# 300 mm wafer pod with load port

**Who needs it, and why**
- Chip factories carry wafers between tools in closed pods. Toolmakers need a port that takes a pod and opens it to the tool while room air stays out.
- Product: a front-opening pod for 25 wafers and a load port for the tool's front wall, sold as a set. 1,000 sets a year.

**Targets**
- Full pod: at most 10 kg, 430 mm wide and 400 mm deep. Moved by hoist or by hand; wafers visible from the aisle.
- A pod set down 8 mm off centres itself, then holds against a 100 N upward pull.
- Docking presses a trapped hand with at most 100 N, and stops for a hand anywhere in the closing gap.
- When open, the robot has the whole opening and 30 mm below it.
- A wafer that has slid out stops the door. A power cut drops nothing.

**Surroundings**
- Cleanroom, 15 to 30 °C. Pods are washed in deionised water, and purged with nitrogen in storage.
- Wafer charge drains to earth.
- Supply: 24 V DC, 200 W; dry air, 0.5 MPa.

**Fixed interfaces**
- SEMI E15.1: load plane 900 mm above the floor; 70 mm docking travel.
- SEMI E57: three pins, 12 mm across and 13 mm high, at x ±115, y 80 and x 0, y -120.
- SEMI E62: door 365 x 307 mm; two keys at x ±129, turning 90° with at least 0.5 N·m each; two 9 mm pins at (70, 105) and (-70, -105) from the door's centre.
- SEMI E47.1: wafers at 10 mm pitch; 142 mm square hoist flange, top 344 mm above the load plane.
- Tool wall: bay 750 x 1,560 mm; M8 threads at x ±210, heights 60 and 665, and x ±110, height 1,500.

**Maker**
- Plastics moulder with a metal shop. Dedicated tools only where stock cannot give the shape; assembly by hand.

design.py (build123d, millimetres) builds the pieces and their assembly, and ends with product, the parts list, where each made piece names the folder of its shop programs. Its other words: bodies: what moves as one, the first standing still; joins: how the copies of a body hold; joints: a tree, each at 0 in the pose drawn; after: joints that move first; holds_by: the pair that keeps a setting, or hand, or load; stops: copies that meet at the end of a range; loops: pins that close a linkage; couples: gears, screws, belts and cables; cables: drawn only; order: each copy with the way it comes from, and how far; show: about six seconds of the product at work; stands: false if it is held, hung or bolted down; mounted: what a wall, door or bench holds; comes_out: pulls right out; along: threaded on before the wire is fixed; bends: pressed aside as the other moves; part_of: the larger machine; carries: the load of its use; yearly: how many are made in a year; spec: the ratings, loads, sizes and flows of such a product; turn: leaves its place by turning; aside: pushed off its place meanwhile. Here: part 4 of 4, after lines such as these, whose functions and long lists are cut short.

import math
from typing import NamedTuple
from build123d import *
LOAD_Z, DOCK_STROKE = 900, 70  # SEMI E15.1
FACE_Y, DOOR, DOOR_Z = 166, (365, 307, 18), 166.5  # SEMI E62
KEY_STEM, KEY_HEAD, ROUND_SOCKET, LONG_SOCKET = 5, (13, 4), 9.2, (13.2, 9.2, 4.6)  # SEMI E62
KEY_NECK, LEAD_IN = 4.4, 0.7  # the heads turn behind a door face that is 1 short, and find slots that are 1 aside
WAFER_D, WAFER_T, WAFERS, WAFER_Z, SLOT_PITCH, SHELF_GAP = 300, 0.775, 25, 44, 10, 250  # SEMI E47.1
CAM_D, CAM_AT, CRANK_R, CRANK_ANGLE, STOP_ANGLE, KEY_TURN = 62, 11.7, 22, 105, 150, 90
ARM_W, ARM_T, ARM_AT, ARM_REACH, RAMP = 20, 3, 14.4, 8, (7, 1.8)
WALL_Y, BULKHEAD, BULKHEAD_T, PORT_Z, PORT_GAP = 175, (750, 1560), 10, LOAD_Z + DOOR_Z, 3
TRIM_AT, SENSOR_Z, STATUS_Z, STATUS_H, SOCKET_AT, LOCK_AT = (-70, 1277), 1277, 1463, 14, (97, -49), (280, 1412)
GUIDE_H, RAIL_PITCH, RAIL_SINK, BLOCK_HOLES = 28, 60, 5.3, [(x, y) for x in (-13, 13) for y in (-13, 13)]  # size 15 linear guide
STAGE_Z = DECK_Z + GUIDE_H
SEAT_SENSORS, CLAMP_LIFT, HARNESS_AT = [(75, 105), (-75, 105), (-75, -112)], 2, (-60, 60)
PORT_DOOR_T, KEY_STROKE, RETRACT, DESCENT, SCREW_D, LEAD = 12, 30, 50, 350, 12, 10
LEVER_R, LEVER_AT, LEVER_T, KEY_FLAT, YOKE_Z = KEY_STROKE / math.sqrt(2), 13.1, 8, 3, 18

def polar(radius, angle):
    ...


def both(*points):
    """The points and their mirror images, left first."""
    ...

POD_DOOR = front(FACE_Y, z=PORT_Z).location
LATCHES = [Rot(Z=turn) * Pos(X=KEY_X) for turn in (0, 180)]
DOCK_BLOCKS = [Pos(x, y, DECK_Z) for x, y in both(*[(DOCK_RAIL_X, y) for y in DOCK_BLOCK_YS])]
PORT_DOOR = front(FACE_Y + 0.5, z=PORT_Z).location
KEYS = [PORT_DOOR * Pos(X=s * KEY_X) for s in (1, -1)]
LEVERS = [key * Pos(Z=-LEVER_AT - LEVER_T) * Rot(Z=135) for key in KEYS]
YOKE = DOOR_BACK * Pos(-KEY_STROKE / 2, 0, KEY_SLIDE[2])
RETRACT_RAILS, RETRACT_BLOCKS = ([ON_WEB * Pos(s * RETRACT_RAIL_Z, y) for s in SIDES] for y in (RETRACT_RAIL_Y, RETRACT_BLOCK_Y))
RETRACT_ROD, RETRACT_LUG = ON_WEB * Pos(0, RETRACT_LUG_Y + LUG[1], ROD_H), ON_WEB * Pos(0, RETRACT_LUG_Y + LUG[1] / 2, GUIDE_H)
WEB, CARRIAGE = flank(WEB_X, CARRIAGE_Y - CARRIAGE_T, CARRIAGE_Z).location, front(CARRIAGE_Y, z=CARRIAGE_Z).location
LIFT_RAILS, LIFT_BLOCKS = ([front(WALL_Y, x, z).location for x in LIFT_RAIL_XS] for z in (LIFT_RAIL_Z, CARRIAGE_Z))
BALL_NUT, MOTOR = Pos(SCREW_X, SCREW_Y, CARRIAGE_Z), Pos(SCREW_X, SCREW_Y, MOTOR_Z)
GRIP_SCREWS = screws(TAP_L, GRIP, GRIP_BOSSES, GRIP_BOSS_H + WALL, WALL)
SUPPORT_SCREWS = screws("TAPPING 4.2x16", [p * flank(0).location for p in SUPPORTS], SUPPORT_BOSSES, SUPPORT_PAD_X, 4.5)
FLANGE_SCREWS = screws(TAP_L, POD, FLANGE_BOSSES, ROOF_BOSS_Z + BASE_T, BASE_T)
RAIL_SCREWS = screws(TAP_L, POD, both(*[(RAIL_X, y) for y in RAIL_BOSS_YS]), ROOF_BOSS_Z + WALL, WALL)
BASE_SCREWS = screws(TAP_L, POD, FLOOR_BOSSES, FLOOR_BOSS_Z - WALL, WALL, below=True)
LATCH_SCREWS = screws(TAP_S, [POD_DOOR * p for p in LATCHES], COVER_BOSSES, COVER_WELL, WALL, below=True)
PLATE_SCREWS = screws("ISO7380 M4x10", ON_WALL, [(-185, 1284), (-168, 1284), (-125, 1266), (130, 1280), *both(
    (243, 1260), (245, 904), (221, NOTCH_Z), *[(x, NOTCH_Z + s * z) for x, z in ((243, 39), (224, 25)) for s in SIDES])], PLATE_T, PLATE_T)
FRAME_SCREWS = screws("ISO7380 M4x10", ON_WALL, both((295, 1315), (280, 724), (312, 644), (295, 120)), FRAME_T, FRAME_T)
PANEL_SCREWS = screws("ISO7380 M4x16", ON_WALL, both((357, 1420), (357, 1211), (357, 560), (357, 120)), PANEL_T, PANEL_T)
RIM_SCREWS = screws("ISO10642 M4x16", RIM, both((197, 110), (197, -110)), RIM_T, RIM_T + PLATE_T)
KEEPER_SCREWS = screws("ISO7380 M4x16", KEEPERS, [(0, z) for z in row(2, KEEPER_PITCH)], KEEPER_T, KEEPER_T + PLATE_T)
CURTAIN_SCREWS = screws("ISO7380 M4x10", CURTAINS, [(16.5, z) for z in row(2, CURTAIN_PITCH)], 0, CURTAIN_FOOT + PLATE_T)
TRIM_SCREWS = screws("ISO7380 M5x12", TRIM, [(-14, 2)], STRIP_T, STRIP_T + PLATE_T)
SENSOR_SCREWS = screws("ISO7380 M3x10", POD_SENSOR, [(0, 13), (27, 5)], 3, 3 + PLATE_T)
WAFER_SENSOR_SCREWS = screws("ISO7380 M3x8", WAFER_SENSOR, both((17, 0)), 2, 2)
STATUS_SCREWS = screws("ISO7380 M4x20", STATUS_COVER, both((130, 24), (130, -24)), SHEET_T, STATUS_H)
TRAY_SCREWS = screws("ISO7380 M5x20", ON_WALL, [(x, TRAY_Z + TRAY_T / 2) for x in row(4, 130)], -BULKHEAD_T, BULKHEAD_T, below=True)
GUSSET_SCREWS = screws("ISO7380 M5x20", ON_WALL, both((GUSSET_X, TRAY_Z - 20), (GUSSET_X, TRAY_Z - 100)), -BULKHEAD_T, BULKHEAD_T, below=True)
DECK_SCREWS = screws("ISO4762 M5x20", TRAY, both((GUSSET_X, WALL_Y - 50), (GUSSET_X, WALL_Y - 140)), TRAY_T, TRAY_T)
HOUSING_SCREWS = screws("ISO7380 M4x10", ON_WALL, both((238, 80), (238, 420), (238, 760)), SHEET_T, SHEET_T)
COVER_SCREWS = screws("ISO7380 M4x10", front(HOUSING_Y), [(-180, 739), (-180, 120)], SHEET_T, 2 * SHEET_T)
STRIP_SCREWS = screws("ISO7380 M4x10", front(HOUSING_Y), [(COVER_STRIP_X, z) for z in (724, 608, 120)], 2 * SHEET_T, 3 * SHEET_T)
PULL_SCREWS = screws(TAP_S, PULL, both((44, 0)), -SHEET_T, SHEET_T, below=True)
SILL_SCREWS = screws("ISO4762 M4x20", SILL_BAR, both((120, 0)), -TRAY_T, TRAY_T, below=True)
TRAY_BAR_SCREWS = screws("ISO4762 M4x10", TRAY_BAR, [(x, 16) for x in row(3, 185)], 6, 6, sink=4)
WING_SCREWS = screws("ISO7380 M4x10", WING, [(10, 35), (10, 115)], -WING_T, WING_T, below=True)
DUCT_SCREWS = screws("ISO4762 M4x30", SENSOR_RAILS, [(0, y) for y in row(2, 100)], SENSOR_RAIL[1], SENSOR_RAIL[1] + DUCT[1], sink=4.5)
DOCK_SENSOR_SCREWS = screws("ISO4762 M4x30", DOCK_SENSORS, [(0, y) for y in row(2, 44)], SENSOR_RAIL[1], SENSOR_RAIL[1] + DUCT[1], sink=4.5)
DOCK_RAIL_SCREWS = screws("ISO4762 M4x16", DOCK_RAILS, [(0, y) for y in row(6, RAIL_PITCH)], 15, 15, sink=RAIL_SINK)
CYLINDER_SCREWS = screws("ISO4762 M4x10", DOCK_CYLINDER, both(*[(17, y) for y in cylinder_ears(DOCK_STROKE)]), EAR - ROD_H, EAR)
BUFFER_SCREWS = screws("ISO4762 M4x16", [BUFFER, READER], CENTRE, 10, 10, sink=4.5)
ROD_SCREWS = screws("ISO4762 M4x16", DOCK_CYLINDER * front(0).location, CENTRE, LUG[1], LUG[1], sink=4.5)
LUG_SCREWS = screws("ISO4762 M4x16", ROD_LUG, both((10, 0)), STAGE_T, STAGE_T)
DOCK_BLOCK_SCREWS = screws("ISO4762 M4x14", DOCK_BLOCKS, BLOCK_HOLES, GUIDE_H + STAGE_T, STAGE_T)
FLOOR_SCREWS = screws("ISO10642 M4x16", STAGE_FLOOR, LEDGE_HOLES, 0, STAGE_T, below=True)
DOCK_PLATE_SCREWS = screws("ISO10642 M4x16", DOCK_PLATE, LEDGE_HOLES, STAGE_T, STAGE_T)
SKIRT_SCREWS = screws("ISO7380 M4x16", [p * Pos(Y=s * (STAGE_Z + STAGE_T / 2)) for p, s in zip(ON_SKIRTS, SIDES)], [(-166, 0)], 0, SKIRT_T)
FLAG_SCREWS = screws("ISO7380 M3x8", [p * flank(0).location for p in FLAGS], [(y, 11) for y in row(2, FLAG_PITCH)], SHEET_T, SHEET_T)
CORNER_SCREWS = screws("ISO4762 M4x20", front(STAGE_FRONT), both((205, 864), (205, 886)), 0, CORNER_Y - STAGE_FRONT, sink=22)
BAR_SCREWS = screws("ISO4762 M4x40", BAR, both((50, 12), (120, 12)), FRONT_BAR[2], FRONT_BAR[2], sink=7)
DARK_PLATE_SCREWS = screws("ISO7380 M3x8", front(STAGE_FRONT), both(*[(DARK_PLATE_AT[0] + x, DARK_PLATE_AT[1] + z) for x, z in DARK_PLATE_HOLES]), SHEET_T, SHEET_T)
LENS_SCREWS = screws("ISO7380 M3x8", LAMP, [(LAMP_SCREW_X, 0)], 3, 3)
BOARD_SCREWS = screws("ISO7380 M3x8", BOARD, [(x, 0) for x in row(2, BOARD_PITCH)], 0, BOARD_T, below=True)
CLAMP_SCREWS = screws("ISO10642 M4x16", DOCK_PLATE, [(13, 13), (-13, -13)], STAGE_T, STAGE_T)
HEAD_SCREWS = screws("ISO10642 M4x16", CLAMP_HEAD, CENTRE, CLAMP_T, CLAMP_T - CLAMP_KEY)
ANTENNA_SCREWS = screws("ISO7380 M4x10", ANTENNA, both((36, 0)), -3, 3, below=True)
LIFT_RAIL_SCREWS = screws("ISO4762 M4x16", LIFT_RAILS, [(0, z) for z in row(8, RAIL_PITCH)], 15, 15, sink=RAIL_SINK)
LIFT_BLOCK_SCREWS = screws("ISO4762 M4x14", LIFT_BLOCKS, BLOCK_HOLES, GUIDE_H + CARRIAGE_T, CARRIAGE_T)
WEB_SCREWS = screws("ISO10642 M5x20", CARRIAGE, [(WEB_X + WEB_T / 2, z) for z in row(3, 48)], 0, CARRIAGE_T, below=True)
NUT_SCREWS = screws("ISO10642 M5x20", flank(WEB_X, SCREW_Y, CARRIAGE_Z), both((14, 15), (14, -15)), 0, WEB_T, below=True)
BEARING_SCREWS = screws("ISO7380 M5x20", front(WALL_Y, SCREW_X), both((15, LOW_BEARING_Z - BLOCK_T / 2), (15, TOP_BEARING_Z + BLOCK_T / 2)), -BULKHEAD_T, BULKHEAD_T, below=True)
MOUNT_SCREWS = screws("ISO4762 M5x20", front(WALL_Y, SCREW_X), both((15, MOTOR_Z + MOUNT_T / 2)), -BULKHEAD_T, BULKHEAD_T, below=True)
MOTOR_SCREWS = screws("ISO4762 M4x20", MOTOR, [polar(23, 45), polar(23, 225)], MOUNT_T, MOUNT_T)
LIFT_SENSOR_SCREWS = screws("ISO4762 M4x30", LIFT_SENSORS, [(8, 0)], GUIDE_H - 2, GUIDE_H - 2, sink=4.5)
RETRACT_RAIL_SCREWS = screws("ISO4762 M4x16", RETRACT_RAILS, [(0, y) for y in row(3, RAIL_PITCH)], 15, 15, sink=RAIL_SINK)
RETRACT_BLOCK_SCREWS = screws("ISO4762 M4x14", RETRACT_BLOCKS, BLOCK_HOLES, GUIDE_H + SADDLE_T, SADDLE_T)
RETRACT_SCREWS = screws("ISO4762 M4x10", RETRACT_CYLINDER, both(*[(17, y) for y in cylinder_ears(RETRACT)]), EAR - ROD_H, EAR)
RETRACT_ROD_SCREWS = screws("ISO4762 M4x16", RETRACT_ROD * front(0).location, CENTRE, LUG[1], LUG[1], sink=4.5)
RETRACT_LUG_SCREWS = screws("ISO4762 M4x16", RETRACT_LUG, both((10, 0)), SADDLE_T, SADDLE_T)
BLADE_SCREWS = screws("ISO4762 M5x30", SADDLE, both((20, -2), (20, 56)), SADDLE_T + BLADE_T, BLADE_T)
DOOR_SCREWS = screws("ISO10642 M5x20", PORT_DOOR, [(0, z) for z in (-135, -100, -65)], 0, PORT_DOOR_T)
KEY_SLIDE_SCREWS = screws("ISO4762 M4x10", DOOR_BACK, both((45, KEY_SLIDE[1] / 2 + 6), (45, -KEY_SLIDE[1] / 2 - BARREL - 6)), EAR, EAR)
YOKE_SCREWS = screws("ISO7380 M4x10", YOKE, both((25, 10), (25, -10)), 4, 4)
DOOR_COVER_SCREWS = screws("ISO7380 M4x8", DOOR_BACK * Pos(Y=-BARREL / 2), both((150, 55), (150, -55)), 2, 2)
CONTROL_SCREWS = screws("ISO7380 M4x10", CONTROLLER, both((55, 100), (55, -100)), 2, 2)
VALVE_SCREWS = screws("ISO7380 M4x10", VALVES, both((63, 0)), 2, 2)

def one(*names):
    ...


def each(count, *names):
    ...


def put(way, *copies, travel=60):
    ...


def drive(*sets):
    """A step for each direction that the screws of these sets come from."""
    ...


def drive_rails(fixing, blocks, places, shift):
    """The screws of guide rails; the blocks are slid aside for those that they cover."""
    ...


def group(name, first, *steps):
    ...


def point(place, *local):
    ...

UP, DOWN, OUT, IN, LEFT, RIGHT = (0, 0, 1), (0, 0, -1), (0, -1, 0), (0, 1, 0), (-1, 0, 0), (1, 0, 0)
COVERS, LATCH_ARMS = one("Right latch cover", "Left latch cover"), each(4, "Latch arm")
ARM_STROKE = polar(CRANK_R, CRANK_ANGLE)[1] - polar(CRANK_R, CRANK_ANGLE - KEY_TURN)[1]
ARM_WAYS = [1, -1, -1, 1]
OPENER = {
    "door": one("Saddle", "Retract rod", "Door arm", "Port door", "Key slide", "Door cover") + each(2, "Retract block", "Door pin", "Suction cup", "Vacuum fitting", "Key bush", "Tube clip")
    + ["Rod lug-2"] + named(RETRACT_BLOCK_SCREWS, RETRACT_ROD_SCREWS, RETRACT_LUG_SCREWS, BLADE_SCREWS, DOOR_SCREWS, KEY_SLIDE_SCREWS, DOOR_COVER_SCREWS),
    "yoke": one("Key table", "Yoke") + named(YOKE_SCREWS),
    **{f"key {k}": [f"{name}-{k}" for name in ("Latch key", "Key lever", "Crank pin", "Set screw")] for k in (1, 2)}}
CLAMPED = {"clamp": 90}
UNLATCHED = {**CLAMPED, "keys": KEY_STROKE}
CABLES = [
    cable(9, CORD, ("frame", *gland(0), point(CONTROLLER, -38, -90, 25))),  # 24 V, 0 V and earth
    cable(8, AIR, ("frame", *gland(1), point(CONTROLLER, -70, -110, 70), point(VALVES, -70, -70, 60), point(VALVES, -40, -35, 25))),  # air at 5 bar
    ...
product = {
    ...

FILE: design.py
    "joints": [
        *[{"name": f"lock {k + 1}", "type": "hinge", "on": "frame", "moves": f"lock {k + 1}", "at": [x, WALL_Y, z], "axis": IN, "range": [0, 90],
           "holds_by": [f"Lock bezel-{k + 1}", f"Panel lock-{k + 1}"]}
          for k, (x, z) in enumerate(both(LOCK_AT))],
        {"name": "clamp", "type": "screw", "on": "stage", "moves": "clamp", "at": [0, 0, LOAD_Z], "axis": DOWN, "pitch": 4 * CLAMP_LIFT, "range": [0, 90]},
        # Each "after" is an interlock of the controller, which waits for the end sensors; no catch enforces it
        {"name": "dock", "type": "slide", "on": "frame", "moves": "stage", "at": [0, 0, STAGE_Z], "axis": IN, "range": [-DOCK_STROKE, 0], "after": CLAMPED},
        {"name": "motor", "type": "hinge", "on": "frame", "moves": "screw", "at": point(MOTOR, 0, 0, 0), "axis": UP, "range": [0, 360 * DESCENT / LEAD],
         "after": {**UNLATCHED, "retract": RETRACT}, "holds_by": ["Lift motor-1", "Motor shaft-1"]},
        {"name": "lift", "type": "slide", "on": "frame", "moves": "carriage", "at": point(CARRIAGE, 0, 0, 0), "axis": UP, "range": [-DESCENT, 0]},
        {"name": "retract", "type": "slide", "on": "carriage", "moves": "door", "at": point(RETRACT_ROD, 0, 0, 0), "axis": IN, "range": [0, RETRACT], "after": UNLATCHED},
        {"name": "keys", "type": "slide", "on": "door", "moves": "yoke", "at": point(YOKE, 0, 0, 0), "axis": RIGHT, "range": [0, KEY_STROKE], "after": CLAMPED},
        *[{"name": f"key {k + 1}", "type": "hinge", "on": "door", "moves": f"key {k + 1}", "at": point(key, 0, 0, 0), "axis": IN, "range": [0, KEY_TURN]} for k, key in enumerate(KEYS)],
        {"name": "pod door", "type": "slide", "on": "door", "moves": "pod door", "at": point(POD_DOOR, 0, 0, 0), "axis": IN, "range": [-DOCK_STROKE, 0], "comes_out": True},
        *[{"name": f"cam {k + 1}", "type": "hinge", "on": "pod door", "moves": f"cam {k + 1}", "at": point(POD_DOOR * latch, 0, 0, CAM_AT), "axis": IN, "range": [0, KEY_TURN],
           "holds_by": [f"Detent-{k + 1}", f"Latch cam-{k + 1}"]} for k, latch in enumerate(LATCHES)],
        *[{"name": f"latch {k + 1}", "type": "slide", "on": "pod door", "moves": f"latch {k + 1}", "at": point(POD_DOOR * LATCHES[k // 2], 0, 0, ARM_AT), "axis": [0, 0, way],
           "range": [-ARM_STROKE, 1]} for k, way in enumerate(ARM_WAYS)]],
    "loops": [
        *[{"type": "slot", "between": ["yoke", f"key {k + 1}"], "at": point(lever, LEVER_R, 0, -13), "axis": IN, "along": UP} for k, lever in enumerate(LEVERS)],
        *[{"type": "slot", "between": [f"cam {k + 1}", f"key {k + 1}"], "at": point(key, 0, 6, KEY_NECK + KEY_HEAD[1] / 2), "axis": UP, "along": IN} for k, key in enumerate(KEYS)],
        *[{"type": "slot", "between": [f"latch {k + 1}", f"cam {k // 2 + 1}"], "axis": IN, "along": RIGHT,
           "at": point(POD_DOOR * LATCHES[k // 2], *polar(CRANK_R, CRANK_ANGLE + 180 * k), ARM_AT + ARM_T / 2)} for k in range(4)]],
    "couples": [
        {"follows": "lift", "drive": "motor", "ratio": -LEAD / 360, "between": ["Ball nut-1", "Ball screw-1"]},
        {"follows": "pod door", "drive": "dock", "ratio": 1, "between": ["Latch arm-1", "Shell-1"]}],
    "stops": [
        {"joint": "clamp", "at": 90, "between": ["Clamp head-1", "Coupling plate-1"]},
        {"joint": "dock", "at": -DOCK_STROKE, "between": ["Rod lug-1", "Dock buffer-1"]},
        {"joint": "dock", "at": 0, "between": ["Dock rod-1", "Dock cylinder-1"]},
        *[{"joint": "lift", "at": at, "between": ["Carriage plate-1", f"Lift pad-{k}"]} for k, at in ((1, -DESCENT), (2, 0))],
        *[{"joint": "retract", "at": at, "between": ["Retract rod-1", "Retract cylinder-1"]} for at in (0, RETRACT)],
        *[{"joint": "keys", "at": at, "between": ["Key table-1", "Key slide-1"]} for at in (0, KEY_STROKE)]],
    "bends": [[f"Detent-{k}", f"Latch cam-{k}"] for k in (1, 2)],
    "cables": CABLES,
    "order": [
        {"put": one("Bulkhead")},
        put(OUT, *each(2, "Lift rail", "Lift block")), *drive_rails(LIFT_RAIL_SCREWS, each(2, "Lift block"), LIFT_BLOCKS, [0, 0, -RAIL_PITCH]),
        put(OUT, *each(2, "Lift sensor")), put(IN, *one("Wafer sensor", "Reflector")), *drive(LIFT_SENSOR_SCREWS, WAFER_SENSOR_SCREWS),
        group("carriage", one("Carriage plate"), put(OUT, "Carriage web-1"), *drive(WEB_SCREWS)),
        put(OUT, "@carriage"), *drive(LIFT_BLOCK_SCREWS),
        *[group(f"bearing {k}", [f"Bearing block-{k}"], put(way, f"Bearing outer ring-{k}", f"Bearing inner ring-{k}", f"Lift pad-{k}")) for k, way in ((1, UP), (2, DOWN))],
        group("ball screw", one("Ball screw", "Ball nut"), put(DOWN, "@bearing 1"), put(UP, "@bearing 2"), put(DOWN, "Coupling-1")),
        put(OUT, "@ball screw", travel=250), *drive(BEARING_SCREWS, NUT_SCREWS),

        group("motor", one("Lift motor", "Motor shaft"), put(UP, "Motor mount-1"), *drive(MOTOR_SCREWS)),
        put(DOWN, "@motor", travel=30), *drive(MOUNT_SCREWS), put(OUT, *each(4, "Set screw")[2:], travel=8),
        put(LEFT, *each(2, "Retract rail", "Retract block"), *one("Retract cylinder", "Retract rod")), put(OUT, "Rod lug-2", travel=20),
        *drive_rails(RETRACT_RAIL_SCREWS, each(2, "Retract block"), RETRACT_BLOCKS, [0, RETRACT + 2, 0]), *drive(RETRACT_SCREWS, RETRACT_ROD_SCREWS),
        put(LEFT, "Saddle-1"), *drive(RETRACT_BLOCK_SCREWS, RETRACT_LUG_SCREWS),
        put(IN, "Door arm-1", travel=250), *drive(BLADE_SCREWS), put(LEFT, *each(2, "Tube clip"), travel=10),
        *[group(f"lever {k}", [f"Key lever-{k}"], put(IN, f"Crank pin-{k}")) for k in (1, 2)],
        group("port door", one("Port door"), put(IN, *each(2, "Key bush", "Vacuum fitting")), put(OUT, *each(2, "Door pin", "Suction cup", "Latch key")),
              put(IN, "@lever 1"), put(IN, "@lever 2"), put((1, 0, -1), *each(2, "Set screw"), travel=8),
              put(IN, *one("Key slide", "Key table")), *drive(KEY_SLIDE_SCREWS), put(IN, "Yoke-1"), *drive(YOKE_SCREWS), put(IN, "Door cover-1"), *drive(DOOR_COVER_SCREWS)),
        put(OUT, "@port door"), *drive(DOOR_SCREWS),
        put(OUT, *one("Controller", "Valve terminal"), *each(2, "Gusset")), *drive(CONTROL_SCREWS, VALVE_SCREWS, GUSSET_SCREWS),
        put(IN, *each(4, "Gland"), *each(5, "Wall bush"), *each(3, "Cable clip")),
        put(OUT, *one("Port plate", "Frame", "Front panel")), *drive(PLATE_SCREWS, FRAME_SCREWS, PANEL_SCREWS),
        *[{**put(OUT, f"Panel lock-{k + 1}", f"Lock bezel-{k + 1}"), "turn": {"at": [x, WALL_Y, z], "axis": IN, "angle": 90}} for k, (x, z) in enumerate(both(LOCK_AT))],
        put(OUT, *one("Port rim", "Trim strip", "Pod sensor", "Status panel"), *each(4, "Keeper")), *drive(RIM_SCREWS),
        put(OUT, *each(2, "Light curtain"), *one("Status cover", "Service socket", "Earth socket")),
        *drive(KEEPER_SCREWS, CURTAIN_SCREWS, TRIM_SCREWS, SENSOR_SCREWS, STATUS_SCREWS),
        group("left side", one("Left housing side"), put(IN, *each(2, "Clinch nut"), travel=5)),
        group("right side", one("Right housing side"), put(IN, *each(5, "Clinch nut")[2:], travel=5)),
        put(OUT, "@left side"), put(OUT, "@right side"), *drive(HOUSING_SCREWS),
        group("tray", one("Tray"), put(UP, "Sill-1"), put(DOWN, "Wing-1"), *drive(SILL_SCREWS, WING_SCREWS), put(OUT, "Tray bar-1"), *drive(TRAY_BAR_SCREWS),
              put(UP, *each(2, "Duct", "Dock rail"), *each(4, "Dock block"), *one("Dock cylinder", "Dock rod", "Dock buffer", "Tag reader")),
              put(DOWN, *each(2, "Duct bush"), "Harness bush-1"), put(UP, *each(2, "Sensor rail")), put(UP, *each(2, "Dock sensor")), put(OUT, "Rod lug-1", travel=20),
              *drive_rails(DOCK_RAIL_SCREWS, each(4, "Dock block"), DOCK_BLOCKS, [0, -RAIL_PITCH, 0]),
              *drive(DUCT_SCREWS, DOCK_SENSOR_SCREWS, CYLINDER_SCREWS, BUFFER_SCREWS, ROD_SCREWS)),
        put(OUT, "@tray"), *drive(TRAY_SCREWS, DECK_SCREWS),
        group("front bar", one("Front bar"), put(OUT, "Lamp lens-1"), put(IN, "Lamp board-1"), *drive(LENS_SCREWS, BOARD_SCREWS)),
        group("stage", one("Stage floor"), put(LEFT, "Left skirt-1"), put(RIGHT, "Right skirt-1"), *drive(SKIRT_SCREWS, FLOOR_SCREWS),
              put(OUT, *one("Left corner block", "Right corner block")), *drive(CORNER_SCREWS), put(UP, *each(2, "Corner pin"), *each(5, "Cable clip")[3:]),
              put(UP, "@front bar"), *drive(BAR_SCREWS), put(OUT, *each(2, "Dark plate")), put(UP, *each(2, "Flag")), *drive(DARK_PLATE_SCREWS, FLAG_SCREWS)),
        {"put": ["@stage"], "path": [[0, 0, 30], [0, -400, 0]]}, *drive(DOCK_BLOCK_SCREWS, LUG_SCREWS),
        group("dock plate", one("Dock plate"), put(UP, *each(3, "Kinematic pin")), put(DOWN, *each(3, "Seat sensor"), *one("Clamp cylinder", "Clamp rod", "Tag antenna")),
              *drive(CLAMP_SCREWS, ANTENNA_SCREWS), put(UP, "Clamp head-1"), *drive(HEAD_SCREWS)),
        {"put": ["@dock plate"], "path": [[0, 0, 12], [0, -15, 0], [0, 0, 70]]}, put(UP, *each(4, "Levelling screw"), travel=12), *drive(DOCK_PLATE_SCREWS),
        group("cover", one("Front cover"), put(OUT, "Pull-1"), *drive(PULL_SCREWS)),
        put(OUT, "@cover"), put(OUT, "Cover strip-1"), *drive(COVER_SCREWS, STRIP_SCREWS),
        group("door", one("Door housing"), put(OUT, *one("Gasket", "Wafer restraint")), put(IN, *each(2, "Detent"))),
        group("pod", one("Shell"), put(OUT, "Rear window-1"), put(OUT, "Rear frame-1"), put(IN, *each(2, "Wafer support"), travel=280),
              put(RIGHT, *each(8, "Screw seal")[:4]), put(LEFT, *each(8, "Screw seal")[4:]), *drive(SUPPORT_SCREWS),
              put(DOWN, *each(4, "Purge grommet")), group("base", one("Coupling plate"), put(UP, "Tag-1")), put(DOWN, "@base"),
              put(UP, *one("Lifting flange", "Left top rail", "Right top rail")), put(OUT, "Grip-1"), *drive(BASE_SCREWS, FLANGE_SCREWS, RAIL_SCREWS, GRIP_SCREWS),
              put(OUT, "Grip face-1"), {"put": each(WAFERS, "Wafer"), "path": [[0, 0, 2], [0, 330, 0]]}, put(IN, "@door"),
              *[{"put": [arm], "path": [[0, 0, -12 * way], [0, 30, 0]]} for arm, way in zip(LATCH_ARMS, ARM_WAYS)],
              put(IN, *each(2, "Latch cam")), put(IN, *COVERS), *drive(LATCH_SCREWS)),
        {"put": ["@pod"], "path": [[0, 0, 16], [0, -400, 0]], "aside": {copy: [0, RETRACT, 0] for body in OPENER.values() for copy in body}}],
    "show": [
        {"move": CLAMPED, "seconds": 0.4}, {"move": {"dock": -DOCK_STROKE}, "seconds": 0.8}, {"move": {"dock": 0}, "seconds": 1}, {"light": True, "seconds": 0.4},
        {"move": {"keys": KEY_STROKE}, "seconds": 0.7}, {"move": {"retract": RETRACT}, "seconds": 0.8}, {"move": {"motor": 360 * DESCENT / LEAD}, "seconds": 2.2}],
    "stands": False, "mounted": ["Bulkhead-1"], "part_of": "wafer processing tool",
    "carries": [{"on": ["Dock plate-1"], "newtons": 150}],
    "spec": {
        "wafer": WAFER_D, "volts": 24, "watts": 174, "range_c": [15, 30],
        "work": [{"drive": "motor", "by": "motor", "out": "lift", "travel": DESCENT, "newtons": 120, "rated": 480},
                 {"drive": "keys", "by": "fluid", "out": "cam 1", "travel": KEY_TURN, "newtons": 500, "rated": 100}],
        "mates": [["Dock plate-1", "load port", [0, 0, LOAD_Z], UP], ["Coupling plate-1", "FOUP base", [0, 0, LOAD_Z], DOWN],
                  ["Door housing-1", "FOUP door", [0, FACE_Y, PORT_Z], IN], ["Port door-1", "port door", point(PORT_DOOR, 0, 0, 0), OUT],
                  ["Shell-1", "wafer slots 300", [0, 0, LOAD_Z + WAFER_Z + SLOT_PITCH * (WAFERS - 1) / 2], UP], ["Wafer-1", "wafer 300"]]},
}
